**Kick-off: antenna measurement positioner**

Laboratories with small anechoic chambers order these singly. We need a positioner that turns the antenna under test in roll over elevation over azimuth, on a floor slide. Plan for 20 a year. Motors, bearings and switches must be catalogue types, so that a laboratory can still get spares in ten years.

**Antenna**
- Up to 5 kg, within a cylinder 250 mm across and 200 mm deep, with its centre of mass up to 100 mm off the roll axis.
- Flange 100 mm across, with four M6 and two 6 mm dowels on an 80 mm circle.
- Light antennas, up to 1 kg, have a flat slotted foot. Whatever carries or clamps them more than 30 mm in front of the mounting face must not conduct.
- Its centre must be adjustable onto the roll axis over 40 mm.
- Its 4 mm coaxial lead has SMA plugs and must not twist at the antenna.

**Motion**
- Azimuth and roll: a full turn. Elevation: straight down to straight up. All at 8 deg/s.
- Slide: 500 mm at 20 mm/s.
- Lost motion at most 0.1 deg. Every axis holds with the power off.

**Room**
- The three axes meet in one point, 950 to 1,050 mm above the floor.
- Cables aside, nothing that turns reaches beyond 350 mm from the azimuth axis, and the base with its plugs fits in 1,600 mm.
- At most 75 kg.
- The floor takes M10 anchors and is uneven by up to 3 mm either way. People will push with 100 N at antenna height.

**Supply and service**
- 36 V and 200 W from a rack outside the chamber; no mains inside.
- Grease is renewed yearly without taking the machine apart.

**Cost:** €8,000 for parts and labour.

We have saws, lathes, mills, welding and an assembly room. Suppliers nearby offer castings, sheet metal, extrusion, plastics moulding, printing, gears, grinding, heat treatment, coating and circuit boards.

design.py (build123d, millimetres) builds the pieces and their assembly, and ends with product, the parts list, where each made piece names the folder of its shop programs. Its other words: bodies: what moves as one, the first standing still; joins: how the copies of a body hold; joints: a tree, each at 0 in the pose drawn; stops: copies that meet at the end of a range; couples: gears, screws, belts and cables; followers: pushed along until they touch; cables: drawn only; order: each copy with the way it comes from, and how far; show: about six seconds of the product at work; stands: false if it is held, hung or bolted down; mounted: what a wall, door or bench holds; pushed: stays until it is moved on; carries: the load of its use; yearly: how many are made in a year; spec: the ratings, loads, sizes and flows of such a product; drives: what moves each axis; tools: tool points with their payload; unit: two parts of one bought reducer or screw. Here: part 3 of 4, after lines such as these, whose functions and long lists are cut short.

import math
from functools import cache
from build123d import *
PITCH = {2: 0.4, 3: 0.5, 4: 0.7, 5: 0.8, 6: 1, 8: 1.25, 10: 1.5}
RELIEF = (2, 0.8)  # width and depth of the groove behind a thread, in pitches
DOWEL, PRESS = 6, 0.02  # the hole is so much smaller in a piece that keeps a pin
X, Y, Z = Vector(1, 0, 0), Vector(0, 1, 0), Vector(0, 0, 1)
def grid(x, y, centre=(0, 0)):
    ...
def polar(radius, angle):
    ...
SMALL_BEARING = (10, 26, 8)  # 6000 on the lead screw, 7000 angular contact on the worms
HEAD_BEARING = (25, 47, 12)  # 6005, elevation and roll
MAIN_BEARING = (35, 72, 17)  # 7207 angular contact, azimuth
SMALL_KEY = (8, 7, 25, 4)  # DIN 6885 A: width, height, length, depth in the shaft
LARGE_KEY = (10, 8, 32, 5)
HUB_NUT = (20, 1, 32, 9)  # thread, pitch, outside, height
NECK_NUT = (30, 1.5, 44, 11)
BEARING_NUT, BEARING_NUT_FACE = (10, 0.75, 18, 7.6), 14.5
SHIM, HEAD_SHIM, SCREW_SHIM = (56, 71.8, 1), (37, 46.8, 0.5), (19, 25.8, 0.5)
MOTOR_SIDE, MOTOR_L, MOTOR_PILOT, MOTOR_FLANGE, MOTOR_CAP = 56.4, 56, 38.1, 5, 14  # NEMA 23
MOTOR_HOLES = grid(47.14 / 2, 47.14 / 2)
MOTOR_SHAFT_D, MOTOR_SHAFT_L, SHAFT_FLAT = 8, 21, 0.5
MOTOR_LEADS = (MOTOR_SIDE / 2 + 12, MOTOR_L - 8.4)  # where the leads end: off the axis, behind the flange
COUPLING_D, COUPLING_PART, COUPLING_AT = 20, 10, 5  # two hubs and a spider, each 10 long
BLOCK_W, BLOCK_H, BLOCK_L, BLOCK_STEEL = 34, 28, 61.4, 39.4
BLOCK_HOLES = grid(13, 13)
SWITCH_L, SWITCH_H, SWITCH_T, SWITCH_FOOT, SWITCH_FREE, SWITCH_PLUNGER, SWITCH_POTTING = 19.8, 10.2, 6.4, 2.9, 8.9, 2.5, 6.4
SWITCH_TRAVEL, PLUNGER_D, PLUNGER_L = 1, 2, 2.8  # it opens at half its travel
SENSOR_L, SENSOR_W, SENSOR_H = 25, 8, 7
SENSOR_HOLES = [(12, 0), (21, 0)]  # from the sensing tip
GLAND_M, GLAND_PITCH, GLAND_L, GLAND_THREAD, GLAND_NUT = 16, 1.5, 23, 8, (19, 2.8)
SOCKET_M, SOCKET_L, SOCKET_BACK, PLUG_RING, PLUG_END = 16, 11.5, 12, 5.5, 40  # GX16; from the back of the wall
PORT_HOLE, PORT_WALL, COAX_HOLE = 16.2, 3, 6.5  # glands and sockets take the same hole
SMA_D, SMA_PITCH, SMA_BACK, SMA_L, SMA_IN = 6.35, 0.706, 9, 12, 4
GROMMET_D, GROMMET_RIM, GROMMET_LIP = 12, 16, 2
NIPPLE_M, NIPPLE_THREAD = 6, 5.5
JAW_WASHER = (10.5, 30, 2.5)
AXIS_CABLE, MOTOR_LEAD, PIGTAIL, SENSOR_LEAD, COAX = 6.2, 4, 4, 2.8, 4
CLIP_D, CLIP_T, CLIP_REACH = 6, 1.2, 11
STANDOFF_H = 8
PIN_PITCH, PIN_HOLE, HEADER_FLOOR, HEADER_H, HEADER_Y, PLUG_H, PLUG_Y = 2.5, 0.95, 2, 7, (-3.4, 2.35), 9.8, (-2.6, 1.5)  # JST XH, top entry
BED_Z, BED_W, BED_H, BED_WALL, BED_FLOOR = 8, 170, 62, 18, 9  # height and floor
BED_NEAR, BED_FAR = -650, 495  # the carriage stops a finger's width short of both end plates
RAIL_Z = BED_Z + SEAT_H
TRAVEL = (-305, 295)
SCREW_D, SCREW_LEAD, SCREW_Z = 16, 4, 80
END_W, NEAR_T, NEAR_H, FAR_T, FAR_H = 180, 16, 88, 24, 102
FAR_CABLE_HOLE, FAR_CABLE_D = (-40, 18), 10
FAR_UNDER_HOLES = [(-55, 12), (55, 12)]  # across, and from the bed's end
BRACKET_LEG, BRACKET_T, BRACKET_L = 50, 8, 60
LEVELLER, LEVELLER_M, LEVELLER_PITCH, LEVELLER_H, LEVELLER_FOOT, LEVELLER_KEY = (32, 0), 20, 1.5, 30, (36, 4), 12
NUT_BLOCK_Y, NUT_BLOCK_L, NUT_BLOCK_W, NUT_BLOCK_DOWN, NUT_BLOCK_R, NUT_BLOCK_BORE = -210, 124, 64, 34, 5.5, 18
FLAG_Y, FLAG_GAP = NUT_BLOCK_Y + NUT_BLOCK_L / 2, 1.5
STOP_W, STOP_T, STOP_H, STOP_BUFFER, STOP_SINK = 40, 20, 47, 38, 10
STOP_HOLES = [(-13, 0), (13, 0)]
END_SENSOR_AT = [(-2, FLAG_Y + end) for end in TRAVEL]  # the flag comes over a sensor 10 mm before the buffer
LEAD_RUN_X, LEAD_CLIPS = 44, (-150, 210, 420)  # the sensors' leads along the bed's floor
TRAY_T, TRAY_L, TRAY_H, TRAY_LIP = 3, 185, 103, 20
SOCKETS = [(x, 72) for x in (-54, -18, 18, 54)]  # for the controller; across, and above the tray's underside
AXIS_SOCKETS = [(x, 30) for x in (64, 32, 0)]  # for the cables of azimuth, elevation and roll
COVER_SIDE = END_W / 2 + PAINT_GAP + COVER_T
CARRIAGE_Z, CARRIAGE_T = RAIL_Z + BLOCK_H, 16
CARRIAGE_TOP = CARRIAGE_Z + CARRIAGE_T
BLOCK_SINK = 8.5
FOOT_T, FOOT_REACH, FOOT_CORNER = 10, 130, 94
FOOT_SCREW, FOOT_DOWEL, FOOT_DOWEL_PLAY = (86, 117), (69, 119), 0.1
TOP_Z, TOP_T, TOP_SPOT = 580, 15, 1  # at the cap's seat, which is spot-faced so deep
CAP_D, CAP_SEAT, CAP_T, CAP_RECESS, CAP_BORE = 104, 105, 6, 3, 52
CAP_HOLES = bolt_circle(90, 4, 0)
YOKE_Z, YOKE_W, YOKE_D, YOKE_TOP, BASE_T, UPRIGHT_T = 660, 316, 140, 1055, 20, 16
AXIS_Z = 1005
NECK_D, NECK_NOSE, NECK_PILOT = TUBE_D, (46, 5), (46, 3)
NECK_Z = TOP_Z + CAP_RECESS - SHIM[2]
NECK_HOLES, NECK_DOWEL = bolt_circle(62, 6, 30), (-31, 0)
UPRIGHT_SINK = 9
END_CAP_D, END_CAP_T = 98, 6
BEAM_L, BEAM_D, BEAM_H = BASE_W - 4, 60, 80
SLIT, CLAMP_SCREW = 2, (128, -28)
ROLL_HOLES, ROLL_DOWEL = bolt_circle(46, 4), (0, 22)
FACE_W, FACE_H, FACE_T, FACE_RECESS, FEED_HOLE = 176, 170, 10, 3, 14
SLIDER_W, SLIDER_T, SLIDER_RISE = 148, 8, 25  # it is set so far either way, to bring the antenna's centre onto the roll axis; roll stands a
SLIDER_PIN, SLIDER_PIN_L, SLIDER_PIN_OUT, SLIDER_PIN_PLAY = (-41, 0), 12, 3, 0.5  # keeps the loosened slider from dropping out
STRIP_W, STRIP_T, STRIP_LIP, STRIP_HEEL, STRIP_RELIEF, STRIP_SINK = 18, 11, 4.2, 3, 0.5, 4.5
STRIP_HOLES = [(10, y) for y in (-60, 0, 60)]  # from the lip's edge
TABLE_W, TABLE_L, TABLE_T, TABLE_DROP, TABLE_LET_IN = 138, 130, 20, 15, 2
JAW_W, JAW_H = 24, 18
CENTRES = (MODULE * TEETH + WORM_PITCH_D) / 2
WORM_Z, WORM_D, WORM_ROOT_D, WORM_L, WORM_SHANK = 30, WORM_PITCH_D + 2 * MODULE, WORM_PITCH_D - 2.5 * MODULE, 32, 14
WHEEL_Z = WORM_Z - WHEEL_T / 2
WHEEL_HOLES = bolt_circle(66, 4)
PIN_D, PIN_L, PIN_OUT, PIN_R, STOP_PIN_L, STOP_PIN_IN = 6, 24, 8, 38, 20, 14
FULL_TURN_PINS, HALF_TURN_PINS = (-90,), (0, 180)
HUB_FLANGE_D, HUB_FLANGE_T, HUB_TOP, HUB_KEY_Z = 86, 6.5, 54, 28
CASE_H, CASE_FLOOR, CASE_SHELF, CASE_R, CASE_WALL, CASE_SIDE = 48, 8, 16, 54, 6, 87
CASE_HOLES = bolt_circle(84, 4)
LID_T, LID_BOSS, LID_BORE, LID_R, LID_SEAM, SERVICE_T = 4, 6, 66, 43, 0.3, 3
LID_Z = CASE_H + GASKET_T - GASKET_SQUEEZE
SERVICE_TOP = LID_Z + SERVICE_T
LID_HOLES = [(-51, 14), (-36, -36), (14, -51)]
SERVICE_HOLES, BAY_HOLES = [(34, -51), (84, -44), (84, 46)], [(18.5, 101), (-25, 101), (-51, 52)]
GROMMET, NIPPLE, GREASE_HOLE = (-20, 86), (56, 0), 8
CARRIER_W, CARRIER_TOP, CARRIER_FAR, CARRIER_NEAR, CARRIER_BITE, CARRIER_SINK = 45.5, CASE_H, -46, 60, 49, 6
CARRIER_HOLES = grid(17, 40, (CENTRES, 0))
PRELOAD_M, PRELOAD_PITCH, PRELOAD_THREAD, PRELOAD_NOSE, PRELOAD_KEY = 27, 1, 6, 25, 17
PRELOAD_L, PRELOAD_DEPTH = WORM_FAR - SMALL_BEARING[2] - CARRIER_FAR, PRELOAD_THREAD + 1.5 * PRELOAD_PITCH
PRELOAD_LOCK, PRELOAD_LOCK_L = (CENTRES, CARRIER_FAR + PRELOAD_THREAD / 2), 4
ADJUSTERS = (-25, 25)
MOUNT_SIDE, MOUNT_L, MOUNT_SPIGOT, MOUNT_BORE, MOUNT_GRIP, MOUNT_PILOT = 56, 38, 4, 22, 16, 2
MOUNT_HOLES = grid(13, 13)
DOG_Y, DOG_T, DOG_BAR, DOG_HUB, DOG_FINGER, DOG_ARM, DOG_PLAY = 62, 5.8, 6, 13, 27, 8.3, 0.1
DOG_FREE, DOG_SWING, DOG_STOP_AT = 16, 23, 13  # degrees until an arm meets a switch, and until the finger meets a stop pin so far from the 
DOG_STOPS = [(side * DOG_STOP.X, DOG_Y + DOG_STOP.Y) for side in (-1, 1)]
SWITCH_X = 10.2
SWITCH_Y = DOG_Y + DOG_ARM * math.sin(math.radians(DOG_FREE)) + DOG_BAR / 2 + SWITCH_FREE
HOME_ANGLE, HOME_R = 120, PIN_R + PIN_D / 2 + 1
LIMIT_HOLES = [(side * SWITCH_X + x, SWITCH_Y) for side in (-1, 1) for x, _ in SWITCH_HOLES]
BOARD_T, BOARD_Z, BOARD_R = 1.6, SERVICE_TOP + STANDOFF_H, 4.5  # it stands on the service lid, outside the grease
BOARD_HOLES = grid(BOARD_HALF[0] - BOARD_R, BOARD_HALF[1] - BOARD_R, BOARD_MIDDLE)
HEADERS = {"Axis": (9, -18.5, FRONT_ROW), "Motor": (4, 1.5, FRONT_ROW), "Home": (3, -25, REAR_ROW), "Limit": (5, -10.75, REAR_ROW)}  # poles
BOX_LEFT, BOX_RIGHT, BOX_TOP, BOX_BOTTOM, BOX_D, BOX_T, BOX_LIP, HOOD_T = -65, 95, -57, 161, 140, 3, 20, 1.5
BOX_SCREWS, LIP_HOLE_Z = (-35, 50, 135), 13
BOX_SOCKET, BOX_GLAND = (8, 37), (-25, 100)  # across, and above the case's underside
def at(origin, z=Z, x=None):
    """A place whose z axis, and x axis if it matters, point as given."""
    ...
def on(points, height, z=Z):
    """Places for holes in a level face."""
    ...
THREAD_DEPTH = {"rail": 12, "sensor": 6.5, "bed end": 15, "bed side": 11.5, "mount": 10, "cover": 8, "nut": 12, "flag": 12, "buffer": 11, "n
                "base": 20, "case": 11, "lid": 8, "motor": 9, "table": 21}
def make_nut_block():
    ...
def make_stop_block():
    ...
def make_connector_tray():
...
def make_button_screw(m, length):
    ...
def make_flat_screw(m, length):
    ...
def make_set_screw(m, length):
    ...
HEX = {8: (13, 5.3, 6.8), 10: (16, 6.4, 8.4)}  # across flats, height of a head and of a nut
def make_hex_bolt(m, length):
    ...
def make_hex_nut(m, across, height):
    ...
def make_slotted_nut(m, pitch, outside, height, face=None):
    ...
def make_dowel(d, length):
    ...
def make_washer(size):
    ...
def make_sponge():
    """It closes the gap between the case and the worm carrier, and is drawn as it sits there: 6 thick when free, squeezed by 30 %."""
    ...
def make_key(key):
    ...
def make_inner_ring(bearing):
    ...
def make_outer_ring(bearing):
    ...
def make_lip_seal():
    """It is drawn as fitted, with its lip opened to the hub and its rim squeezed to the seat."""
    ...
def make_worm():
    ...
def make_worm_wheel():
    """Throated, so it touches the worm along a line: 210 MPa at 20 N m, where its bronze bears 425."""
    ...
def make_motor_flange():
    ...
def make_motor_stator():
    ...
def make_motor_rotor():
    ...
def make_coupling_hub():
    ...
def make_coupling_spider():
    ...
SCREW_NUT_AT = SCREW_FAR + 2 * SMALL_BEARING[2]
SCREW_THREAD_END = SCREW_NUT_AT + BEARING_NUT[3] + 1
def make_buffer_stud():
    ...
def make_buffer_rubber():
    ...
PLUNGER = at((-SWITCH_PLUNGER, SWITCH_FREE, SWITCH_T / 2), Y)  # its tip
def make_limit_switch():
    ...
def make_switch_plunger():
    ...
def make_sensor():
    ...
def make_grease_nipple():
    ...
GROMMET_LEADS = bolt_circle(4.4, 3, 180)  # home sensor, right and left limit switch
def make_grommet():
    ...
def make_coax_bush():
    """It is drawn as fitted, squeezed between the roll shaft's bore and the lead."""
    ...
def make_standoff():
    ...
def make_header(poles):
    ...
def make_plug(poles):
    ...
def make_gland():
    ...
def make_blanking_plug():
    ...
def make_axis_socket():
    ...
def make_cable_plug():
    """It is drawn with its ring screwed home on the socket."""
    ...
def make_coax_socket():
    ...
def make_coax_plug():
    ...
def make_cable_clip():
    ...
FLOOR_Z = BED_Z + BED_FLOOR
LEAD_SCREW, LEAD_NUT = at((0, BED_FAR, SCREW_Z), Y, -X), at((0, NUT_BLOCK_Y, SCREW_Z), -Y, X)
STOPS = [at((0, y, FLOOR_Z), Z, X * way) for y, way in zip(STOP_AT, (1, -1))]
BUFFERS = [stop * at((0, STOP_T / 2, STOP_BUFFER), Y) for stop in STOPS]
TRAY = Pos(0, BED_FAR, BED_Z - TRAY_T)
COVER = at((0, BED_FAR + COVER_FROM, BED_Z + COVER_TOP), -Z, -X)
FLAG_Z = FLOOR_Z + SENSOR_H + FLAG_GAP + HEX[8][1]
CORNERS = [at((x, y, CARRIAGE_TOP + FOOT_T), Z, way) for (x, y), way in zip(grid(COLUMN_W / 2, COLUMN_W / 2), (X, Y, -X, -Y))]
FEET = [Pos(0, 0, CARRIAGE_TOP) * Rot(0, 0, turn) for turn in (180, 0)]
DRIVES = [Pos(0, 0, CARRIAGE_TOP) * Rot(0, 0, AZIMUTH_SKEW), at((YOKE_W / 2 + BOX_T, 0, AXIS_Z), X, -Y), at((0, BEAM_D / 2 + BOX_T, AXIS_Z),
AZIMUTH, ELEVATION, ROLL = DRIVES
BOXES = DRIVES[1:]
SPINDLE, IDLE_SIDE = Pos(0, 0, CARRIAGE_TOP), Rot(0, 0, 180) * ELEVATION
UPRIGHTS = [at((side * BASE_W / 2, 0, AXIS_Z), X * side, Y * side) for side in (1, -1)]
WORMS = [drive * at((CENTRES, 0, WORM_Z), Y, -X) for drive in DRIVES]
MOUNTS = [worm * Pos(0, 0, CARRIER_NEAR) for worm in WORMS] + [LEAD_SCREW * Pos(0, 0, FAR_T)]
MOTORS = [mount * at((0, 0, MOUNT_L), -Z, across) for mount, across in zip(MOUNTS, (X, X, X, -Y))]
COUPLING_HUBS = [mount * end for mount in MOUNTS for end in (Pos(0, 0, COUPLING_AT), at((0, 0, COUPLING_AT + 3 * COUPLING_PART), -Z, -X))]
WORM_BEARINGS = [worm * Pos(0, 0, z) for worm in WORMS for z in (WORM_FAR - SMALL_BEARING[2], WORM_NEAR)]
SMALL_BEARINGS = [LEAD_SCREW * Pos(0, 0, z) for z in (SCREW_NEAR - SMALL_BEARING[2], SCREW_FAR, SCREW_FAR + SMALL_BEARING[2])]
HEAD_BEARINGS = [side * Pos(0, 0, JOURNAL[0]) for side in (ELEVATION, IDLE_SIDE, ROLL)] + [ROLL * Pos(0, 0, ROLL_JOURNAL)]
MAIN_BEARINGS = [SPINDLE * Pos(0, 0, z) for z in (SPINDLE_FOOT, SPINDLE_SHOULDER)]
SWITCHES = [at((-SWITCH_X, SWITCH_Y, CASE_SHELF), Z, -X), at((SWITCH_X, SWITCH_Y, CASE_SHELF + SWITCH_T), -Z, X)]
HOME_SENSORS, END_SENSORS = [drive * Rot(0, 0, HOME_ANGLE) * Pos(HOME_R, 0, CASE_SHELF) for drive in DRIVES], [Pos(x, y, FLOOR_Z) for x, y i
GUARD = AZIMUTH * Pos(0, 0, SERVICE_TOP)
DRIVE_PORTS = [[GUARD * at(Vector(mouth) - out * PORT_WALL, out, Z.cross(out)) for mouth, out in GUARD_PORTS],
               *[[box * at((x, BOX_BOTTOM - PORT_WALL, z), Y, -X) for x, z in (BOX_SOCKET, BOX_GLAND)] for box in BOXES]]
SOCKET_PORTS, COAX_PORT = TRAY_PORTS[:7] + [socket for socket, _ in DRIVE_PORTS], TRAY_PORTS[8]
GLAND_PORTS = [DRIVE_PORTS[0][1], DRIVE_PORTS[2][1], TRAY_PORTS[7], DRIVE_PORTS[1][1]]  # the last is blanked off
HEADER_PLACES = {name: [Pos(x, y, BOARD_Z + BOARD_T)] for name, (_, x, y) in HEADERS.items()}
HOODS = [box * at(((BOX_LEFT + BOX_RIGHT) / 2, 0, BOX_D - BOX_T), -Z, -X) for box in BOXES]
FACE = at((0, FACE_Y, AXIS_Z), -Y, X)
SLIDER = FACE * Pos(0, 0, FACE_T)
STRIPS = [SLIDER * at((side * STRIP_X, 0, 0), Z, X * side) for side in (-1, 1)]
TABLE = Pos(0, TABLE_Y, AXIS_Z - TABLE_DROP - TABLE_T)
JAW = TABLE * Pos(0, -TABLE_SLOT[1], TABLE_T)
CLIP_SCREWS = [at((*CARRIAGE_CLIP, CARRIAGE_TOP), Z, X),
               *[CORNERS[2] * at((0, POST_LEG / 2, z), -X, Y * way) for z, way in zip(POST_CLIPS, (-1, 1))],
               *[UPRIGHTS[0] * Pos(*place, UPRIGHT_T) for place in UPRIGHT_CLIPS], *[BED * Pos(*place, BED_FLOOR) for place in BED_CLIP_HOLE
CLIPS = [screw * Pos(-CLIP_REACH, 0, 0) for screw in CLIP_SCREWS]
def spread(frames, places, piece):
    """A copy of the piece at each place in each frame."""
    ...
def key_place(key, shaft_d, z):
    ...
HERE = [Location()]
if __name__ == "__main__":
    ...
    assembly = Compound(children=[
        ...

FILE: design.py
        Pos(0, NUT_BLOCK_Y, SCREW_Z) * make_nut_block(),  # Nut block-1
        *spread(HERE, on(CARRIAGE_NUT_HOLES, CARRIAGE_TOP), make_cap_screw(6, 20)),  # Nut block screw
        at((0, FLAG_Y, FLAG_Z), -Z) * make_hex_bolt(8, 25),  # Flag bolt-1
        at((0, FLAG_Y, SCREW_Z - NUT_BLOCK_DOWN), -Z) * make_hex_nut(8, HEX[8][0], HEX[8][2]),  # Flag nut-1
        *spread(STOPS, HERE, make_stop_block()),  # Stop block
        *spread(STOPS, on(STOP_HOLES, STOP_H - STOP_SINK), make_cap_screw(5, 45)),  # Stop block screw
        *spread(BUFFERS, HERE, make_buffer_stud()),  # Buffer stud
        *spread(BUFFERS, HERE, make_buffer_rubber()),  # Buffer
        TRAY * make_connector_tray(),  # Connector tray-1
        *spread([TRAY], on(FAR_UNDER_HOLES, 0, -Z), make_button_screw(4, 10)),  # Tray screw
        COAX_PORT * make_coax_socket(),  # Coax socket-1
        COAX_PORT * Pos(0, 0, PORT_WALL) * make_hex_nut(SMA_D, 8, 2),  # Coax socket nut-1
        COAX_PORT * at((0, 0, -SMA_BACK), -Z) * make_coax_plug(),  # Coax plug-1
        COVER * make_slide_cover(),  # Slide cover-1
        *spread([COVER], [at((side * COVER_SIDE, y, z), X * side) for side in (-1, 1) for y, z in COVER_HOLES], make_button_screw(3, 8)),  # Cover screw

        Pos(0, 0, CARRIAGE_Z) * make_carriage_plate(),  # Carriage plate-1
        *spread(HERE, on(CARRIAGE_BLOCK_HOLES, CARRIAGE_TOP - BLOCK_SINK), make_cap_screw(4, 12)),  # Guide block screw
        *spread(FEET, HERE, make_post_foot()),  # Post foot
        *spread(FEET, HERE, make_plain_foot()),  # Plain foot
        *spread([CORNERS[k] for k in (0, 1, 3)], HERE, make_post()),  # Post
        CORNERS[2] * make_cable_post(),  # Cable post-1
        Pos(0, 0, TUBE_Z) * make_centre_tube(),  # Centre tube-1
        Pos(0, 0, TOP_Z - TOP_T) * make_top_plate(),  # Top plate-1
        *spread(HERE, on(grid(*FOOT_SCREW), CARRIAGE_TOP + FOOT_T), make_cap_screw(8, 25)),  # Column screw
        *spread(HERE, on(COLUMN_DOWELS, CARRIAGE_TOP + FOOT_T - 24), make_dowel(DOWEL, 24)),  # Column dowel
        *spread(MAIN_BEARINGS, HERE, make_inner_ring(MAIN_BEARING)),  # Azimuth bearing inner
        *spread(MAIN_BEARINGS, HERE, make_outer_ring(MAIN_BEARING)),  # Azimuth bearing outer
        Pos(0, 0, NECK_Z) * make_washer(SHIM),  # Preload shim-1
        Pos(0, 0, TOP_Z) * make_bearing_cap(),  # Bearing cap-1
        *spread(HERE, on(CAP_HOLES, TOP_Z + CAP_T), make_flat_screw(5, 12)),  # Bearing cap screw
        SPINDLE * make_spindle(),  # Spindle-1
        *spread([SPINDLE], [key_place(LARGE_KEY, MAIN_BEARING[0], z) for z in SPINDLE_KEYS], make_key(LARGE_KEY)),  # Spindle key
        SPINDLE * make_azimuth_hub(),  # Azimuth hub-1
        Pos(0, 0, NECK_Z) * make_neck(),  # Neck-1
        Pos(0, 0, YOKE_Z + NECK_PILOT[1]) * make_slotted_nut(*NECK_NUT),  # Neck nut-1

        Pos(0, 0, YOKE_Z) * make_yoke_base(),  # Yoke base-1
        *spread(HERE, on(NECK_HOLES, YOKE_Z + BASE_T), make_cap_screw(6, 30)),  # Neck screw
        *spread(UPRIGHTS, HERE, make_upright()),  # Upright
        *spread(UPRIGHTS, on(UPRIGHT_SCREWS, UPRIGHT_T - UPRIGHT_SINK), make_cap_screw(8, 25)),  # Upright screw
        *spread(UPRIGHTS, on(UPRIGHT_DOWELS, -DOWEL_IN), make_dowel(DOWEL, 24)),  # Yoke dowel
        Pos(*NECK_DOWEL, YOKE_Z - DOWEL_IN) * make_dowel(DOWEL, 24),  # Yoke dowel-5
        UPRIGHTS[1] * Pos(0, 0, UPRIGHT_T) * make_end_cap(),  # End cap-1
        *spread(UPRIGHTS[1:], on(CASE_HOLES, UPRIGHT_T + END_CAP_T), make_flat_screw(5, 16)),  # End cap screw
        *spread(HEAD_BEARINGS, HERE, make_inner_ring(HEAD_BEARING)),  # Head bearing inner
        *spread(HEAD_BEARINGS, HERE, make_outer_ring(HEAD_BEARING)),  # Head bearing outer
        *spread([*BOXES, IDLE_SIDE], [Pos(0, 0, JOURNAL[1])], make_washer(HEAD_SHIM)),  # Head shim
        Pos(0, 0, AXIS_Z) * make_cross_beam(),  # Cross beam-1
        *[at((side * CLAMP_SCREW[0], -BEAM_D / 2, AXIS_Z + CLAMP_SCREW[1]), -Y) * make_cap_screw(8, 50) for side in (1, -1)],  # Beam clamp screw
        ELEVATION * make_drive_trunnion(),  # Drive trunnion-1
        IDLE_SIDE * make_idle_trunnion(),  # Idle trunnion-1
        ROLL * make_roll_shaft(),  # Roll shaft-1
        ROLL * Pos(0, 0, HUB_END) * make_coax_bush(),  # Coax bush-1
        ROLL * Pos(0, 0, ROLL_JOURNAL + HEAD_BEARING[2]) * make_bearing_sleeve(),  # Bearing sleeve-1
        *spread([ELEVATION], [key_place(SMALL_KEY, HEAD_BEARING[0], z) for z in TRUNNION_KEYS], make_key(SMALL_KEY)),  # Head key
        ROLL * key_place(SMALL_KEY, HEAD_BEARING[0], HUB_KEY_Z) * make_key(SMALL_KEY),  # Head key-3
        *spread(BOXES, HERE, make_head_hub()),  # Head hub
        *spread(BOXES, [Pos(0, 0, HUB_TOP)], make_slotted_nut(*HUB_NUT)),  # Hub nut
        *spread(BOXES, HERE, make_pilot_ring()),  # Pilot ring
        *spread(BOXES, [Pos(0, 0, -BOX_T)], make_box_base()),  # Box base
        *spread(HOODS, HERE, make_hood()),  # Hood
        *spread(HOODS, [at((side * HOOD_W / 2, y, BOX_D - LIP_HOLE_Z), X * side) for side in (1, -1) for y in BOX_SCREWS], make_button_screw(3, 6)),  # Hood screw

        FACE * make_face_plate(),  # Face plate-1
        *spread([FACE], on(ROLL_HOLES, FACE_T), make_flat_screw(5, 12)),  # Face plate screw
        FACE * Pos(*FACE_DOWEL, FACE_T - 14) * make_dowel(DOWEL, 14),  # Face dowel-1
        SLIDER * Pos(*SLIDER_PIN, SLIDER_PIN_OUT - SLIDER_PIN_L) * make_dowel(DOWEL, SLIDER_PIN_L),  # Slider pin-1
        SLIDER * make_slider(),  # Slider-1
        *spread(STRIPS, HERE, make_clamp_strip()),  # Clamp strip
        *spread(STRIPS, on(STRIP_HOLES, STRIP_T - STRIP_SINK), make_cap_screw(4, 16)),  # Strip screw
        TABLE * make_antenna_table(),  # Antenna table-1
        *spread([SLIDER], on(SLIDER_TABLE_HOLES, 0, -Z), make_flat_screw(6, 25)),  # Table screw
        JAW * make_antenna_jaw(),  # Antenna jaw-1
        JAW * Pos(0, 0, JAW_H) * make_hex_bolt(10, 60),  # Jaw bolt-1
        JAW * at((0, 0, -TABLE_T), -Z) * make_washer(JAW_WASHER),  # Jaw washer-1
        JAW * at((0, 0, -TABLE_T - JAW_WASHER[2]), -Z) * make_hex_nut(10, HEX[10][0], HEX[10][2]),  # Jaw nut-1

        *spread(DRIVES, HERE, make_gear_case()),  # Gear case
        *spread(DRIVES, on(CASE_HOLES, CASE_FLOOR), make_cap_screw(5, 20)),  # Case screw
        *spread(DRIVES, [Pos(0, 0, WHEEL_Z)], make_worm_wheel()),  # Worm wheel
        *spread(DRIVES, on(WHEEL_HOLES, WHEEL_Z, -Z), make_flat_screw(5, 16)),  # Wheel screw
        *[drive * Pos(*polar(PIN_R, angle), WHEEL_Z - PIN_OUT) * make_dowel(PIN_D, PIN_L) for drive, angles in zip(DRIVES, (FULL_TURN_PINS, HALF_TURN_PINS, FULL_TURN_PINS)) for angle in angles],  # Wheel pin
        *spread(DRIVES, HERE, make_worm_carrier()),  # Worm carrier
        *spread(DRIVES, on(CARRIER_HOLES, CARRIER_TOP - CARRIER_SINK), make_cap_screw(4, 40)),  # Carrier screw
        *spread(DRIVES, [at((CENTRES + CARRIER_W / 2 + 10, y, WORM_Z), X) for y in ADJUSTERS], make_set_screw(5, 10)),  # Mesh adjuster
        *spread(WORMS, HERE, make_worm()),  # Worm
        *spread(WORM_BEARINGS, HERE, make_inner_ring(SMALL_BEARING)),  # Worm bearing inner
        *spread(WORM_BEARINGS, HERE, make_outer_ring(SMALL_BEARING)),  # Worm bearing outer
        *spread(WORMS, [Pos(0, 0, CARRIER_FAR)], make_preload_plug()),  # Preload plug
        *spread(DRIVES, [Pos(*PRELOAD_LOCK, WORM_Z + PRELOAD_M / 2 + PRELOAD_LOCK_L)], make_set_screw(3, PRELOAD_LOCK_L)),  # Preload lock
        *spread(SMALL_BEARINGS, HERE, make_inner_ring(SMALL_BEARING)),  # Small bearing inner
        *spread(SMALL_BEARINGS, HERE, make_outer_ring(SMALL_BEARING)),  # Small bearing outer
        *spread(MOUNTS, HERE, make_motor_mount()),  # Motor mount
        *spread(MOUNTS, on(MOUNT_HOLES, MOUNT_GRIP), make_cap_screw(4, 25)),  # Mount screw
        *spread(COUPLING_HUBS, HERE, make_coupling_hub()),  # Coupling hub
        *spread(COUPLING_HUBS, [at((0, MOTOR_SHAFT_D / 2 - SHAFT_FLAT + 5, COUPLING_PART / 2), Y)], make_set_screw(4, 5)),  # Coupling screw
        *spread(MOUNTS, [Pos(0, 0, COUPLING_AT + COUPLING_PART)], make_coupling_spider()),  # Coupling spider
        *spread(MOTORS, HERE, make_motor_flange()),  # Motor flange
        *spread(MOTORS, HERE, make_motor_stator()),  # Motor stator
        *spread(MOUNTS, [at((0, 0, MOUNT_L), -Z, -X)], make_motor_rotor()),  # Motor rotor
        *spread(MOUNTS, on(MOTOR_HOLES, MOUNT_L + MOTOR_FLANGE), make_cap_screw(5, 12)),  # Motor screw
        *spread(DRIVES, [Pos(0, DOG_Y, CASE_SHELF + DOG_PLAY)], make_stop_dog()),  # Stop dog
        *spread(DRIVES, [Pos(0, DOG_Y, CASE_SHELF)], make_dog_pivot()),  # Dog pivot
        *spread(DRIVES, on(DOG_STOPS, CASE_SHELF - STOP_PIN_IN), make_dowel(PIN_D, STOP_PIN_L)),  # Stop pin
        *spread(DRIVES, SWITCHES, make_limit_switch()),  # Limit switch
        *spread(DRIVES, [switch * PLUNGER for switch in SWITCHES], make_switch_plunger()),  # Switch plunger
        *spread(DRIVES, on(LIMIT_HOLES, CASE_SHELF + SWITCH_T), make_cap_screw(2, 12)),  # Switch screw
        *spread(HOME_SENSORS, HERE, make_sensor()),  # Proximity sensor
        *spread(END_SENSORS, HERE, make_sensor()),  # End sensor
        *spread(HOME_SENSORS + END_SENSORS, on(SENSOR_HOLES, SENSOR_H), make_cap_screw(2, 12)),  # Sensor screw
        *spread(DRIVES, on(BOARD_HOLES, SERVICE_TOP), make_standoff()),  # Standoff
        *spread(DRIVES, [Pos(0, 0, BOARD_Z)], make_junction_board()),  # Junction board
        *spread(DRIVES, on(BOARD_HOLES, BOARD_Z + BOARD_T), make_button_screw(3, 6)),  # Board screw
        *spread(DRIVES, HEADER_PLACES["Axis"], make_header(HEADERS["Axis"][0])),  # Axis header
        *spread(DRIVES, HEADER_PLACES["Axis"], make_plug(HEADERS["Axis"][0])),  # Axis plug
        *spread(DRIVES, HEADER_PLACES["Motor"], make_header(HEADERS["Motor"][0])),  # Motor header
        *spread(DRIVES, HEADER_PLACES["Motor"], make_plug(HEADERS["Motor"][0])),  # Motor plug
        *spread(DRIVES, HEADER_PLACES["Home"], make_header(HEADERS["Home"][0])),  # Home header
        *spread(DRIVES, HEADER_PLACES["Home"], make_plug(HEADERS["Home"][0])),  # Home plug
        *spread(DRIVES, HEADER_PLACES["Limit"], make_header(HEADERS["Limit"][0])),  # Limit header
        *spread(DRIVES, HEADER_PLACES["Limit"], make_plug(HEADERS["Limit"][0])),  # Limit plug
        *spread(DRIVES, [Pos(0, 0, CASE_H)], make_lid_gasket()),  # Lid gasket
        *spread(DRIVES, [Pos(0, 0, LID_Z)], make_case_lid()),  # Case lid
        *spread(DRIVES, [at((0, 0, LID_Z + LID_T), -Z)], make_lip_seal()),  # Lip seal

        *spread(DRIVES, [at((x, CASE_R - CASE_WALL / 2, CASE_FLOOR), Z, inward) for x, inward in ((CASE_NOTCH, X), (INNER_SIDE, -X))], make_sponge()),  # Sponge strip
        *spread(DRIVES, [Pos(0, 0, LID_Z)], make_service_lid()),  # Service lid
        *spread(DRIVES, on([NIPPLE], SERVICE_TOP), make_grease_nipple()),  # Grease nipple
        *spread(DRIVES, on([GROMMET], SERVICE_TOP), make_grommet()),  # Grommet
        *spread(DRIVES, on(LID_HOLES, LID_Z + LID_T) + on(SERVICE_HOLES, SERVICE_TOP), make_button_screw(3, 10)),  # Lid screw
        *spread(BOXES, on(BAY_HOLES, SERVICE_TOP), make_button_screw(3, 10)),  # Lid screw
        GUARD * make_board_cover(),  # Board cover-1
        *spread([GUARD], on(BAY_HOLES, PORT_WALL), make_button_screw(3, 12)),  # Board cover screw
        *spread(SOCKET_PORTS, HERE, make_axis_socket()),  # Axis socket
        *spread(SOCKET_PORTS, [Pos(0, 0, PORT_WALL)], make_hex_nut(SOCKET_M, 18, 2)),  # Socket nut
        *spread(SOCKET_PORTS[len(SOCKETS):], HERE, make_cable_plug()),  # Cable plug
        *spread(GLAND_PORTS[:3], [Pos(0, 0, PORT_WALL)], make_gland()),  # Cable gland
        GLAND_PORTS[3] * Pos(0, 0, PORT_WALL) * make_blanking_plug(),  # Blanking plug-1
        *spread(GLAND_PORTS, [at((0, 0, 0), -Z, X)], make_hex_nut(GLAND_M, *GLAND_NUT)),  # Gland nut
        *spread(CLIPS, HERE, make_cable_clip()),  # Cable clip
        *spread(CLIP_SCREWS, [Pos(0, 0, 2 * CLIP_T)], make_button_screw(4, 8)),  # Clip screw
    ])

# ================================================================ product
BLUE, GREY, PALE, BLACK = "#1580e8 paint", "#a9a9b8 paint", "#e2e3dd paint", "black paint"
ALLOY, SHEET, MILD, C45, FREE_CUTTING = "aluminium 6061-T6", "aluminium 5052-H32", "mild steel S235", "steel C45", "free-cutting steel 11SMnPb30"


def copies(name, *numbers):
    return [f"{name}-{n}" for n in numbers]


def batch(name, count, k=0):
    """The k-th set of so many copies."""
    return copies(name, *range(k * count + 1, (k + 1) * count + 1))


def thread(male, d, start, end, pitch=None):
    return {"male": male, "d": d, "pitch": pitch or PITCH[d], "from": list(start), "to": list(end)}


def axial(male, d, z0, z1, pitch=None):
    return thread(male, d, (0, 0, z0), (0, 0, z1), pitch)


def made(name, material, finish, **more):
    return {name: {"folder": name.lower().replace(" ", "_"), "material": material, "finish": finish, **more}}


def bought(name, finish, material, grams, *threads, **more):
    return {"bought": name, "finish": finish, "material": material, "grams": grams, **({"threads": list(threads)} if threads else {}), **more}


STANDARD = {"Bracket screw": "ISO4762 M6x16", "Board cover screw": "ISO7380 M3x12", "Levelling nut": "ISO4035 M20x1.5", "Rail screw": "ISO4762 M4x20", "Near plate screw": "ISO4762 M6x20",
            "Far plate screw": "ISO4762 M6x30", "Lead nut screw": "ISO4762 M5x20", "Nut block screw": "ISO4762 M6x20", "Flag bolt": "ISO4017 M8x25", "Flag nut": "ISO4032 M8",
            "Stop block screw": "ISO4762 M5x45", "Tray screw": "ISO7380 M4x10", "Cover screw": "ISO7380 M3x8", "Guide block screw": "ISO4762 M4x12", "Column screw": "ISO4762 M8x25",
            "Column dowel": "ISO2338 6x24", "Bearing cap screw": "ISO10642 M5x12", "Neck screw": "ISO4762 M6x30", "Upright screw": "ISO4762 M8x25", "Yoke dowel": "ISO2338 6x24",
            "End cap screw": "ISO10642 M5x16", "Beam clamp screw": "ISO4762 M8x50", "Hood screw": "ISO7380 M3x6", "Face plate screw": "ISO10642 M5x12", "Face dowel": "ISO2338 6x14",
            "Strip screw": "ISO4762 M4x16", "Table screw": "ISO10642 M6x25", "Case screw": "ISO4762 M5x20", "Wheel screw": "ISO10642 M5x16", "Slider pin": "ISO2338 6x12",
            "Carrier screw": "ISO4762 M4x40", "Mesh adjuster": "ISO4026 M5x10", "Mount screw": "ISO4762 M4x25", "Coupling screw": "ISO4026 M4x5", "Motor screw": "ISO4762 M5x12",
            "Switch screw": "ISO4762 M2x12", "Sensor screw": "ISO4762 M2x12", "Board screw": "ISO7380 M3x6", "Lid screw": "ISO7380 M3x10",
            "Clip screw": "ISO7380 M4x8", "Small bearing inner": "BEARING 6000", "Small bearing outer": "BEARING 6000", "Head bearing inner": "BEARING 6005", "Head bearing outer": "BEARING 6005"}
MOTOR = "NEMA stepper motor 23, 56 x 56, D shaft 8, 1.2 N m, 2 A"
GUIDE = "profile rail and carriage 15, standard"
LEAD_UNIT = "rolled trapezoidal lead screw Tr16x4 with machined ends and flanged bronze nut"  # its maker cuts the ends and the long nut to drawing
ANGULAR = "sealed angular contact ball bearing 7207, 35 x 72 x 17"
WORM_BEARING = "sealed angular contact ball bearing 7000, 10 x 26 x 8"
SWITCH = "sealed subminiature microswitch 20 x 10 x 6.4, IP67, 3 A 125 V, normally closed, potted two-core lead"
COUPLING = "claw coupling D20 L30, bores 8 and 8, 5 N m"
BUFFER = "rubber buffer 15 x 15, one M4 stud"

PIECES = {
    **made("Bed", "aluminium 6063-T6", PALE), **made("Floor bracket", MILD, "zinc steel", threads=[thread(False, LEVELLER_M, (*LEVELLER, 0), (*LEVELLER, BRACKET_T), LEVELLER_PITCH)]),
    **made("Levelling screw", FREE_CUTTING, "zinc steel", threads=[axial(True, LEVELLER_M, LEVELLER_FOOT[1] + RELIEF[0] * LEVELLER_PITCH, LEVELLER_H, LEVELLER_PITCH)]),
    **made("Near plate", ALLOY, BLUE), **made("Far plate", ALLOY, BLUE),
    **made("Nut block", ALLOY, "aluminium", threads=[thread(False, 8, *[(0, NUT_BLOCK_L / 2, z - NUT_BLOCK_DOWN) for z in (0, THREAD_DEPTH["flag"])])]),
    **made("Stop block", ALLOY, "aluminium"), **made("Connector tray", SHEET, BLUE), **made("Slide cover", SHEET, BLUE),
    **made("Carriage plate", ALLOY, BLUE), **made("Post foot", MILD, BLUE), **made("Plain foot", MILD, BLUE), **made("Post", MILD, BLUE), **made("Cable post", MILD, BLUE), **made("Centre tube", MILD, BLUE),
    **made("Top plate", MILD, GREY), **made("Bearing cap", ALLOY, GREY), **made("Spindle", C45, "blackened steel"), **made("Azimuth hub", C45, "steel"), **made("Neck", ALLOY, BLUE),
    **made("Yoke base", ALLOY, BLUE), **made("Upright", ALLOY, BLUE), **made("End cap", ALLOY, BLUE), **made("Cross beam", ALLOY, BLUE),
    **made("Drive trunnion", C45, "blackened steel"), **made("Idle trunnion", C45, "blackened steel"), **made("Roll shaft", C45, "blackened steel"),
    **made("Bearing sleeve", C45, "steel"), **made("Head hub", C45, "steel"), **made("Pilot ring", ALLOY, "aluminium"), **made("Box base", SHEET, BLACK), **made("Hood", SHEET, BLACK),
    **made("Face plate", ALLOY, BLUE), **made("Slider", ALLOY, BLUE), **made("Clamp strip", ALLOY, "aluminium"),
    **made("Antenna table", "acetal (POM)", "white plastic"), **made("Antenna jaw", "acetal (POM)", "white plastic"),
    **made("Gear case", ALLOY, BLUE), **made("Case lid", ALLOY, BLUE), **made("Service lid", SHEET, BLUE), **made("Board cover", ALLOY, BLUE), **made("Motor mount", ALLOY, "aluminium"),
    **made("Worm carrier", ALLOY, "aluminium", threads=[thread(False, PRELOAD_M, *[(CENTRES, CARRIER_FAR + y, WORM_Z) for y in (0, PRELOAD_DEPTH)], PRELOAD_PITCH)]),
    **made("Preload plug", FREE_CUTTING, "steel", threads=[axial(True, PRELOAD_M, 0, PRELOAD_THREAD, PRELOAD_PITCH)]),
    **made("Stop dog", "alloy steel 42CrMo4", "blackened steel"), **made("Dog pivot", C45, "steel"), **made("Lid gasket", "rubber NBR", "black rubber"),
    **made("Junction board", "FR4", "green"),
    **{name: {"bought": size, **({"finish": "zinc steel"} if name.endswith("screw") and name != "Hood screw" else {})} for name, size in STANDARD.items()},
    "Guide rail": bought(GUIDE, "steel", "steel", 1625),
    "Guide block": bought(GUIDE, "steel", "steel", 180, *[thread(False, 4, (x, y, BLOCK_H), (x, y, BLOCK_H - 5)) for x, y in BLOCK_HOLES]),
    "Lead screw": bought(LEAD_UNIT, "steel", "steel", 1420, axial(True, BEARING_NUT[0], SCREW_NUT_AT, SCREW_THREAD_END, BEARING_NUT[1])),
    "Lead nut": bought(LEAD_UNIT, "bronze", "bronze", 490),
    "Worm": bought("worm shaft, module 1, one start, right hand, pitch diameter 18, case-hardened, flanks and journals ground", "ground steel", "case-hardened steel 16MnCr5, 58 HRC", 139),
    "Worm wheel": bought("throated worm wheel ring, module 1, 90 teeth, right hand, for 54 centres, CuSn12", "bronze", "bronze", 376),
    "Worm bearing inner": bought(WORM_BEARING, "steel", "bearing steel", 6),
    "Worm bearing outer": bought(WORM_BEARING, "steel", "bearing steel", 13),
    "Preload lock": bought("brass-tipped socket set screw M3 x 4", "blackened steel", "steel", 0.18, axial(True, 3, 0, -PRELOAD_LOCK_L)),
    "Grease nipple": bought("straight conical grease nipple M6x1, DIN 71412", "zinc steel", "steel", 3.1, axial(True, NIPPLE_M, 0, -NIPPLE_THREAD)),
    "Bearing nut": bought("self-locking slotted round nut GUK M10x0.75", "zinc steel", "steel", 8, axial(False, BEARING_NUT[0], 0, BEARING_NUT[3], BEARING_NUT[1])),
    "Buffer stud": bought(BUFFER, "zinc steel", "steel", 4, axial(True, 4, 0, -10)),
    "Buffer": bought(BUFFER, "black rubber", "rubber NR", 3),
    "Axis socket": bought("GX aviation connector, 16 mm panel socket, 9 pins, 125 V, 5 A", "nickel", "zinc", 9, axial(True, SOCKET_M, 0, SOCKET_L, 1)),
    "Socket nut": bought("hex nut M16x1 of the GX aviation connector", "nickel", "brass", 1.4, axial(False, SOCKET_M, 0, 2, 1)),
    "Cable plug": bought("GX aviation plug GX16-9, 9 contacts, 7 mm cable, 125 V, 5 A", "nickel", "zinc", 24, axial(False, SOCKET_M, PLUG_RING, SOCKET_L, 1)),
    "Coax socket": bought("SMA bulkhead jack to jack, 50 ohm, 18 GHz", "gold", "brass", 5, axial(True, SMA_D, 0, SMA_L, SMA_PITCH), axial(True, SMA_D, -3, -SMA_BACK, SMA_PITCH)),
    "Coax socket nut": bought("hex nut 1/4-36 of the SMA bulkhead", "gold", "brass", 0.5, axial(False, SMA_D, 0, 2, SMA_PITCH)),
    "Coax plug": bought("SMA plug of the made-up 4 mm test lead, 50 ohm, 18 GHz", "gold", "brass", 3.5, axial(False, SMA_D, -SMA_IN, 0, SMA_PITCH)),
    "Coax bush": bought("slit rubber cable bush for a 12 hole and a 4 lead", "black rubber", "rubber NBR", 1.7),
    "Azimuth bearing inner": bought(ANGULAR, "steel", "bearing steel", 90),
    "Azimuth bearing outer": bought(ANGULAR, "steel", "bearing steel", 190),
    "Preload shim": bought("shim ring 56 x 72 x 1, steel, DIN 988", "steel", "steel", 12.5),
    "Head shim": bought("shim ring 37 x 47 x 0.5, steel, DIN 988", "steel", "steel", 2.5),
    "Lead screw shim": bought("shim ring 19 x 26 x 0.5, steel, DIN 988", "steel", "steel", 0.94),
    "Wheel pin": bought("hardened dowel pin 6 m6 x 24, steel, ISO 8734", "ground steel", "hardened steel, 60 HRC", 5.3),
    "Stop pin": bought("hardened dowel pin 6 m6 x 20, steel, ISO 8734", "ground steel", "hardened steel, 60 HRC", 4.4),
    "Sponge strip": bought("closed-cell neoprene sponge strip 6 x 6, cut to 40, drawn squeezed", "black foam", "foam", 0.22),
    "Spindle key": bought("parallel key DIN6885 A 10 x 8 x 32, steel C45", "steel", "steel", 19),
    "Head key": bought("parallel key DIN6885 A 8 x 7 x 25, steel C45", "steel", "steel", 10),
    "Neck nut": bought("self-locking slotted round nut GUK M30x1.5", "zinc steel", "steel", 60, axial(False, NECK_NUT[0], 0, NECK_NUT[3], NECK_NUT[1])),
    "Hub nut": bought("self-locking slotted round nut GUK M20x1", "zinc steel", "steel", 30, axial(False, HUB_NUT[0], 0, HUB_NUT[3], HUB_NUT[1])),
    "Blanking plug": bought("nylon blanking plug M16x1.5", "black plastic", "PA6", 2.7, axial(True, GLAND_M, 0, -GLAND_THREAD, GLAND_PITCH)),
    "Jaw bolt": bought("nylon hexagon bolt M10 x 60", "white plastic", "PA6", 7, axial(True, 10, 0, -60)),
    "Jaw washer": bought("plastic washer M10, 10.5 x 30 x 2.5, wide, nylon", "white plastic", "PA6", 1.8),
    "Jaw nut": bought("nylon hexagon nut M10", "white plastic", "PA6", 2, axial(False, 10, 0, HEX[10][2])),
    "Coupling hub": bought(COUPLING, "aluminium", "aluminium", 8, thread(False, 4, (0, COUPLING_D / 2, COUPLING_PART / 2), (0, MOTOR_SHAFT_D / 2, COUPLING_PART / 2))),
    "Coupling spider": bought(COUPLING, "red plastic", "TPU", 2),
    "Motor flange": bought(MOTOR, "aluminium", "aluminium", 45),
    "Motor stator": bought(MOTOR, "black paint", "steel", 470),
    "Motor rotor": bought(MOTOR, "steel", "steel", 185),
    "Limit switch": bought(SWITCH, "black plastic", "PBT", 3),
    "Switch plunger": bought(SWITCH, "red plastic", "PBT", 0.02),
    "Proximity sensor": bought("inductive proximity sensor 8 x 7 x 25, front sensing, 2.5 mm, PNP, normally open", "orange plastic", "PBT", 4),
    "End sensor": bought("inductive proximity sensor 8 x 7 x 25, top sensing, 2.5 mm, PNP, normally closed", "orange plastic", "PBT", 4),
    "Standoff": bought("male-female hexagon standoff M3 x 8 + 6, 5.5 across flats, brass", "brass", "brass", 1.7, axial(True, 3, -0.75, -6), axial(False, 3, STANDOFF_H, STANDOFF_H - 6)),
    **{f"{name} header": bought(f"JST XH top-entry header, {poles} poles, 3 A", "white plastic", "PA6", 0.14 * poles + 0.2) for name, (poles, *_) in HEADERS.items()},
    **{f"{name} plug": bought(f"JST XH plug with crimp contacts, {poles} poles, 3 A", "white plastic", "PA6", 0.12 * poles + 0.1) for name, (poles, *_) in HEADERS.items()},
    "Lip seal": bought("rotary shaft seal 50 x 72 x 8, type A, nbr", "black rubber", "rubber NBR", 37),
    "Grommet": bought("sealing grommet for a 12 hole in a 3 wall, slit, for three leads of 2.8", "black rubber", "rubber NBR", 1.2),
    "Cable gland": bought("nylon cable gland M16x1.5 with slit insert for a 4 mm cable", "black plastic", "PA6", 6.5, axial(True, GLAND_M, 0, -GLAND_THREAD, GLAND_PITCH)),
    "Gland nut": bought("hex lock nut M16x1.5, 19 across flats, 2.8 high", "nickel", "brass", 2.6, axial(False, GLAND_M, 0, GLAND_NUT[1], GLAND_PITCH)),
    "Cable clip": bought("nylon P-clip 6 mm, 10 wide, M4, black", "black plastic", "PA6", 1, flexible=True),
}

# ---------------------------------------------------------------- what moves as one
AXES = ("azimuth", "elevation", "roll")
LINKS = ("carriage", "yoke", "beam", "face")  # drive k is housed on link k, and turns the next
LIMITS = [f"{axis} {end} limit" for axis in AXES for end in ("upper", "lower")]
WHEEL_PIN_COPIES = (copies("Wheel pin", 1), copies("Wheel pin", 2, 3), copies("Wheel pin", 4))
HUBS = ("Azimuth hub-1", "Head hub-1", "Head hub-2")


def sets(k, counts):
    return [copy for name, count in counts.items() for copy in batch(name, count, k)]


def motor_parts(k):
    return sets(k, {"Motor mount": 1, "Mount screw": 4, "Motor flange": 1, "Motor stator": 1, "Motor screw": 4})


def rotor_parts(k):
    return sets(k, {"Coupling hub": 2, "Coupling screw": 2, "Coupling spider": 1, "Motor rotor": 1})


def connectors(k, half):
    return [f"{name} {half}-{k + 1}" for name in HEADERS]


# What each drive's two ports hold, and what holds its service lid round the bay
PORT_PARTS = [[f"Axis socket-{8 + k}", f"Socket nut-{8 + k}", gland, f"Gland nut-{nut}"] for k, (gland, nut) in enumerate((("Cable gland-1", 1), ("Blanking plug-1", 4), ("Cable gland-2", 2)))]
BAY_SCREWS = (batch("Board cover screw", 3), batch("Lid screw", 3, 6), batch("Lid screw", 3, 7))


def case_parts(k):
    return motor_parts(k) + connectors(k, "header") + connectors(k, "plug") + PORT_PARTS[k] + BAY_SCREWS[k] + [f"Cable plug-{4 + k}"] + \
        sets(k, {"Gear case": 1, "Case screw": 4, "Worm carrier": 1, "Carrier screw": 4, "Mesh adjuster": 2, "Worm bearing outer": 2, "Preload plug": 1, "Preload lock": 1,
                 "Dog pivot": 1, "Stop pin": 2, "Limit switch": 2, "Switch screw": 4, "Proximity sensor": 1, "Sensor screw": 2, "Standoff": 4, "Junction board": 1, "Board screw": 4,
                 "Lid gasket": 1, "Case lid": 1, "Lip seal": 1, "Sponge strip": 2, "Service lid": 1, "Grease nipple": 1, "Grommet": 1, "Lid screw": 6})


def box_parts(k):
    return sets(k, {"Head shim": 1, "Pilot ring": 1, "Box base": 1, "Hood": 1, "Hood screw": 6, "Head bearing outer": 2})


def wheel_parts(k):
    return [HUBS[k], *WHEEL_PIN_COPIES[k], *sets(k, {"Worm wheel": 1, "Wheel screw": 4})]


BODIES = {
    "frame": ["Bed-1"],
    "lead screw": ["Lead screw-1", "Bearing nut-1", *batch("Small bearing inner", 3), *rotor_parts(3)],
    "carriage": case_parts(0) + sets(0, {"Carriage plate": 1, "Guide block": 4, "Guide block screw": 16, "Lead nut": 1, "Lead nut screw": 2, "Nut block": 1, "Nut block screw": 2, "Flag bolt": 1,
                                         "Flag nut": 1, "Post foot": 2, "Plain foot": 2, "Post": 3, "Cable post": 1, "Centre tube": 1, "Top plate": 1, "Column screw": 4, "Column dowel": 2,
                                         "Azimuth bearing outer": 2, "Preload shim": 1, "Bearing cap": 1, "Bearing cap screw": 4, "Board cover": 1, "Cable clip": 3, "Clip screw": 3}),
    "yoke": wheel_parts(0) + case_parts(1) + box_parts(0) + copies("Cable clip", 4, 5) + copies("Clip screw", 4, 5) + ["Head shim-3"] +
    sets(0, {"Spindle": 1, "Spindle key": 2, "Azimuth bearing inner": 2, "Neck": 1, "Neck nut": 1, "Yoke base": 1, "Neck screw": 6, "Upright": 2, "Upright screw": 6, "Yoke dowel": 5,
             "End cap": 1, "End cap screw": 4}),
    "beam": wheel_parts(1) + case_parts(2) + box_parts(1) + sets(0, {"Cross beam": 1, "Beam clamp screw": 2, "Drive trunnion": 1, "Idle trunnion": 1, "Head key": 2, "Hub nut": 1, "Head bearing inner": 2}),
    "face": wheel_parts(2) + ["Head key-3", "Hub nut-2", *copies("Head bearing inner", 3, 4)] +
    sets(0, {"Roll shaft": 1, "Coax bush": 1, "Bearing sleeve": 1, "Face plate": 1, "Face plate screw": 4, "Face dowel": 1, "Slider pin": 1, "Clamp strip": 2, "Strip screw": 6}),
    # The jaw is set along the table's slot by hand and clamped by its bolt, but has no joint of its own
    "slider": sets(0, {"Slider": 1, "Antenna table": 1, "Table screw": 4, "Antenna jaw": 1, "Jaw bolt": 1, "Jaw washer": 1, "Jaw nut": 1}),
    **{f"{axis} worm": rotor_parts(k) + sets(k, {"Worm": 1, "Worm bearing inner": 2}) for k, axis in enumerate(AXES)},
    **{f"{axis} dog": batch("Stop dog", 1, k) for k, axis in enumerate(AXES)},
    **{limit: [f"Switch plunger-{n}"] for n, limit in enumerate(LIMITS, 1)},
}

POSTS, POST_FEET = ("Post-1", "Post-2", "Cable post-1", "Post-3"), ("Post foot-1", "Plain foot-1", "Post foot-2", "Plain foot-2")
SHAFTS = {"Worm bearing inner": copies("Worm", 1, 1, 2, 2, 3, 3), "Small bearing inner": ["Lead screw-1"] * 3, "Azimuth bearing inner": ["Spindle-1"] * 2, "Azimuth hub": ["Spindle-1"],
          "Head bearing inner": ["Drive trunnion-1", "Idle trunnion-1", "Roll shaft-1", "Roll shaft-1"]}
SEATS = {"Column dowel": ["Carriage plate-1"] * 2, "Yoke dowel": ["Yoke base-1"] * 4 + ["Neck-1"], "Face dowel": ["Roll shaft-1"], "Slider pin": ["Face plate-1"], "Coax bush": ["Roll shaft-1"],
         "Wheel pin": [HUBS[k] for k in (0, 1, 1, 2)], "Stop pin": copies("Gear case", 1, 1, 2, 2, 3, 3), "Dog pivot": batch("Gear case", 3), "Lip seal": batch("Case lid", 3),
         "Grommet": batch("Service lid", 3)}
# Threadlocker, not listed, secures the mesh adjusters and the coupling, wheel and motor screws
JOINS = [[post, other, "weld"] for post, foot in zip(POSTS, POST_FEET) for other in (foot, "Top plate-1")] + [["Centre tube-1", "Top plate-1", "weld"]] + \
        [join for k in range(3) for header, plug in zip(connectors(k, "header"), connectors(k, "plug")) for join in ([header, f"Junction board-{k + 1}", "solder"], [plug, header, "press"])] + \
        [[strip, f"Gear case-{k + 1}", "glue"] for k in range(3) for strip in batch("Sponge strip", 2, k)] + \
        [[f"{name}-{n}", mate, "press"] for name, mates in {**SHAFTS, **SEATS}.items() for n, mate in enumerate(mates, 1)]


def point(frame, *place):
    return [round(v, 4) for v in (frame * Pos(*place)).position]


def way(frame, direction):
    return [round(v, 6) for v in (frame * Pos(direction)).position - frame.position]


def hinge(name, on, moves, frame, place, direction, **more):
    return {"name": name, "type": "hinge", "on": on, "moves": moves, "at": point(frame, *place), "axis": way(frame, direction), **more}


OVERRUN = 4  # past the working range, until the axis comes to rest on a limit switch
RANGES = [[-end - OVERRUN, end + OVERRUN] for end in (180, 90, 180)]
JOINTS = [{"name": "slide", "type": "slide", "on": "frame", "moves": "carriage", "at": [0, 0, RAIL_Z], "axis": [0, 1, 0], "range": list(TRAVEL)},
          hinge("lead screw", "frame", "lead screw", LEAD_SCREW, (0, 0, 0), Z)]
for k, axis in enumerate(AXES):
    JOINTS += [hinge(axis, LINKS[k], LINKS[k + 1], DRIVES[k], (0, 0, JOURNAL[0]), Z, range=RANGES[k]),
               hinge(f"{axis} worm", LINKS[k], f"{axis} worm", WORMS[k], (0, 0, 0), Z),
               hinge(f"{axis} dog", LINKS[k], f"{axis} dog", DRIVES[k], (0, DOG_Y, CASE_SHELF), Z, range=[-DOG_SWING, DOG_SWING])]
    JOINTS += [{"name": limit, "type": "slide", "on": LINKS[k], "moves": limit, "at": point(DRIVES[k] * switch * PLUNGER, 0, 0, 0), "axis": way(DRIVES[k], Y), "range": [0, SWITCH_TRAVEL]}
               for limit, switch in zip(LIMITS[2 * k:], SWITCHES)]
JOINTS += [{"name": "antenna height", "type": "slide", "on": "face", "moves": "slider", "at": point(SLIDER, 0, 0, 0), "axis": [0, 0, 1], "range": [-SLIDER_RISE, SLIDER_RISE],
            "holds_by": ["Clamp strip-1", "Slider-1"]}]


# ---------------------------------------------------------------- cables
def cable(d, *stations, finish="black rubber"):
    """Stations are (body, point) or (body, point, direction); without a direction the cable runs smoothly on."""
    spots = [Vector(*station[1]) for station in stations]
    legs = [(b - a).normalized() for a, b in zip(spots, spots[1:])]
    smooth = [legs[0], *[(a + b).normalized() for a, b in zip(legs, legs[1:])], legs[-1]]
    return {"d": d, "finish": finish, "through": [[station[0], [round(v, 2) for v in spot], [round(v, 3) for v in (Vector(*station[2]) if station[2:] else free)]]
                                                  for station, spot, free in zip(stations, spots, smooth)]}


def run(body, frame, *stations):
    """Stations (x, y, z) or (x, y, z, direction) of one frame."""
    return [(body, point(frame, *station[:3]), *[way(frame, direction) for direction in station[3:]]) for station in stations]


def clipped(body, k, sense):
    return run(body, CLIPS[k], *[(0, sense * y, CLIP_D / 2 + CLIP_T, Y * sense) for y in (-8, 8)])


WORLD = Location()
PLUG_TOP, SOCKET_PINS = BOARD_Z + BOARD_T + PLUG_H, TRAY_L - PORT_WALL - SOCKET_BACK
COIL_R, COIL_Z, COIL_RISE = 36, 96, 12


def at_plug(name, sense, aside=0):
    """The station at which a lead enters a plug on the junction board (sense -1), or leaves it."""
    return HEADERS[name][1] + aside, HEADERS[name][2] + sum(PLUG_Y) / 2, PLUG_TOP, Z * sense


def from_drive(k):
    return run(LINKS[k], DRIVE_PORTS[k][0], (0, 0, PLUG_END, Z))


def to_socket(k):
    """Along the floor and round a loop behind the far end to its plug on the tray."""
    (x, z), side, floor = AXIS_SOCKETS[k], 144 + 8 * k, AXIS_CABLE / 2 - TRAY.position.Z
    return run("frame", TRAY, (side, -180, floor, Y), (side, 60, floor, Y), (side + 28, 200, floor, Y), ((side + x) / 2 + 10, 295 + 14 * k, floor + 6, -X), (x, TRAY_L - PORT_WALL + PLUG_END, z, -Y))


def tray_link(k):
    """Pin to pin, from an axis' socket to the controller's above it."""
    (x0, z0), (x1, z1) = AXIS_SOCKETS[k], SOCKETS[3 - k]
    return cable(PIGTAIL, *run("frame", TRAY, (x0, SOCKET_PINS, z0, -Y), ((x0 + x1) / 2, SOCKET_PINS - 22, (z0 + z1) / 2), (x1, SOCKET_PINS, z1, Y)))


def drive_leads(k):
    body, frame, (socket, gland) = LINKS[k], DRIVES[k], DRIVE_PORTS[k]
    tail, out, potted = polar(HOME_R + SENSOR_L, HOME_ANGLE), Vector(*polar(1, HOME_ANGLE)), (SWITCH_Y + SWITCH_FOOT + SWITCH_POTTING, CASE_SHELF + SWITCH_T / 2, Y)
    if k:
        motor_way, socket_way = run(body, frame, (48, 128, 88, -Y), (10, 72, 88)), [(-16, 72, 89, Y), (-6, 108, 72), (6, 132, 40)]
    else:
        motor_way = run(body, frame, (57, 130, 86, -Y), (64, 88, 82, -Y)) + run(body, gland, (0, 0, PORT_WALL + GLAND_L, -Z), (0, 0, PORT_WALL - GLAND_THREAD, -Z)) + \
            run(body, frame, (-4, 68, 89), (-24, 79, 91, -X), (-37, 66, 91, -Y), (-24, 53, 91, X))
        socket_way = [(-12, 60, 84)]
    leads = [cable(MOTOR_LEAD, *run(body, MOTORS[k], (0, -MOTOR_LEADS[0], -MOTOR_LEADS[1], -Y)), *motor_way, *run(body, frame, at_plug("Motor", -1))),
             cable(PIGTAIL, *run(body, frame, at_plug("Axis", 1), *socket_way), *run(body, socket, (0, 0, -SOCKET_BACK, Z)))]
    # The potted leads of the home sensor and the switches stay in the bay, away from the wheel, and rise through the grommet.
    ways = ([(*tail, CASE_SHELF + SENSOR_H / 2, out), (-37, 68, 23), (-30, 80, 32)], [(SWITCH_X, *potted), (3, 95, 25), (-10, 89, 33)], [(-SWITCH_X, *potted), (-14, 95, 27)])
    for way_in, (dx, dy), end in zip(ways, GROMMET_LEADS, (at_plug("Home", -1), at_plug("Limit", -1, 1.5 * PIN_PITCH), at_plug("Limit", -1, -1.5 * PIN_PITCH))):
        x, y = GROMMET[0] + dx, GROMMET[1] + dy
        leads.append(cable(SENSOR_LEAD, *run(body, frame, *way_in, (x, y, LID_Z - GROMMET_LIP - 1, Z), (x, y, PLUG_TOP, Z), ((x + end[0]) / 2, (y + end[1]) / 2, PLUG_TOP + 9), end)))
    return leads


def slide_loop(k):
    """From its clip on the post, round a loop beside the bed that pays out the slide's travel, down to the floor."""
    out = 7 * (k - 1)
    return run("carriage", WORLD, (112 + out, 84 + 3 * out, 152 + out), (134, 160, 165 + out), (140, 260, 186 + out)) + \
        run("frame", WORLD, (176, 390, 150 + out), (222, 412, 112 + out), (192, 346, 104 + out), (146 + out, 270, 96), (148 + out, 222, 50), (152 + out, 262, 6))


def end_sensor_lead(k):
    (x, y), side, z = END_SENSOR_AT[k], LEAD_RUN_X + SENSOR_LEAD * (0.5 - k), FLOOR_Z + CLIP_T + CLIP_D / 2
    hole_x, hole_z = -FAR_CABLE_HOLE[0] + 2 - 4 * k, BED_Z + FAR_CABLE_HOLE[1]
    along = [(side, place, z, Y) for place in (y + 25, *[clip for clip in LEAD_CLIPS if clip > y])]
    return cable(SENSOR_LEAD, *run("frame", WORLD, (x + SENSOR_L, y, FLOOR_Z + SENSOR_H / 2, X), *along, (hole_x, BED_FAR - 5, hole_z, Y), (hole_x, BED_FAR + FAR_T + 5, hole_z, Y),
                                   (-30, BED_FAR + 110 + 4 * k, 35)), *run("frame", TRAY, (SOCKETS[0][0] + 3 - 3 * k, SOCKET_PINS, SOCKETS[0][1] - 3.5, Y)))


CABLES = [
    cable(AXIS_CABLE, *from_drive(0), *run("carriage", WORLD, (-48, 170, 190), (-14, 202, 178, X), (75, 190, 174), (124, 120, 205), (122, 10, 236), (112, -100, 226), (60, -126, 180), (16, -143, 132)),
          *clipped("carriage", 0, -1), *run("carriage", WORLD, (12, -245, 120), (30, -320, 122), (90, -372, 112), (132, -340, 45), (144, -260, 4, Y)), *to_socket(0)),
    # The head's cables hang behind the column with slack for half a turn of azimuth either way; the roll drive's has a loop behind the upright for the elevation.
    cable(AXIS_CABLE, *from_drive(1), *run("yoke", WORLD, (180, -7, 778)), *clipped("yoke", 3, -1), *run("yoke", WORLD, (166, 5, 640)),
          *run("carriage", WORLD, (126, 75, 490), (84, 180, 390), (58, 266, 280), (60, 262, 205), (78, 212, 215), (98, 140, 282), (104, 88, 290)), *clipped("carriage", 1, -1), *slide_loop(1), *to_socket(1)),
    cable(AXIS_CABLE, *from_drive(2), *run("yoke", WORLD, (28, 68, 772), (72, 68, 748), (112, 88, 706), (138, 126, 634), (174, 142, 626), (186, 116, 700), (174, 76, 770), (164, 50, 768)),
          *clipped("yoke", 4, -1), *run("yoke", WORLD, (160, 58, 640)),
          *run("carriage", WORLD, (114, 112, 490), (66, 200, 390), (40, 284, 275), (44, 280, 195), (68, 226, 196), (96, 160, 250), (104, 108, 256)), *clipped("carriage", 2, 1), *slide_loop(2), *to_socket(2)),
    # The roll shaft's bush grips the coaxial lead, so no twist reaches the antenna; behind it two open turns take up half a turn either way.
    cable(COAX, *run("face", FACE, (0, 0, FACE_T + SLIDER_T + 4, -Z)), *run("face", ROLL, (0, 0, HUB_END + 4, Z)),
          *run("beam", ROLL, (16, 18, COIL_Z - 2), *[(*polar(COIL_R, turn), COIL_Z + COIL_RISE * (turn - 90) / 360, Vector(*polar(1, turn + 90))) for turn in range(90, 721, 90)], (18, 52, 116),
               (BOX_GLAND[0], BOX_BOTTOM - 35, BOX_GLAND[1], Y), (BOX_GLAND[0], BOX_BOTTOM + GLAND_L, BOX_GLAND[1], Y)),
          *run("yoke", WORLD, (-10, 190, 640)), *run("carriage", WORLD, (10, 300, 330)),
          *run("frame", WORLD, (40, 470, 160), (120, 500, 142), (186, 500, 182), (214, 500, 284), (255, 500, 334, X), (362, 510, 268), (462, 640, 100), (440, 890, 2), (60, 910, 2, -X)),
          *run("frame", GLAND_PORTS[2], (0, 0, 80, -Z), (0, 0, PORT_WALL + GLAND_L, -Z), (0, 0, -SMA_BACK - SMA_L, -Z), (16, 0, -SMA_BACK - SMA_L - 16, X)),
          *run("frame", COAX_PORT, (0, 0, -SMA_BACK - SMA_L, Z)), finish="#a8c8f0 plastic"),
    cable(MOTOR_LEAD, *run("frame", MOTORS[3], (0, -MOTOR_LEADS[0], -MOTOR_LEADS[1], -Y)), *run("frame", TRAY, (SOCKETS[0][0] - 2, SOCKET_PINS - 42, SOCKETS[0][1] + 3, Y), (SOCKETS[0][0], SOCKET_PINS, SOCKETS[0][1] + 2, Y))),
    *[end_sensor_lead(k) for k in range(2)],
    *[tray_link(k) for k in range(3)],
    *[lead for k in range(3) for lead in drive_leads(k)],
]
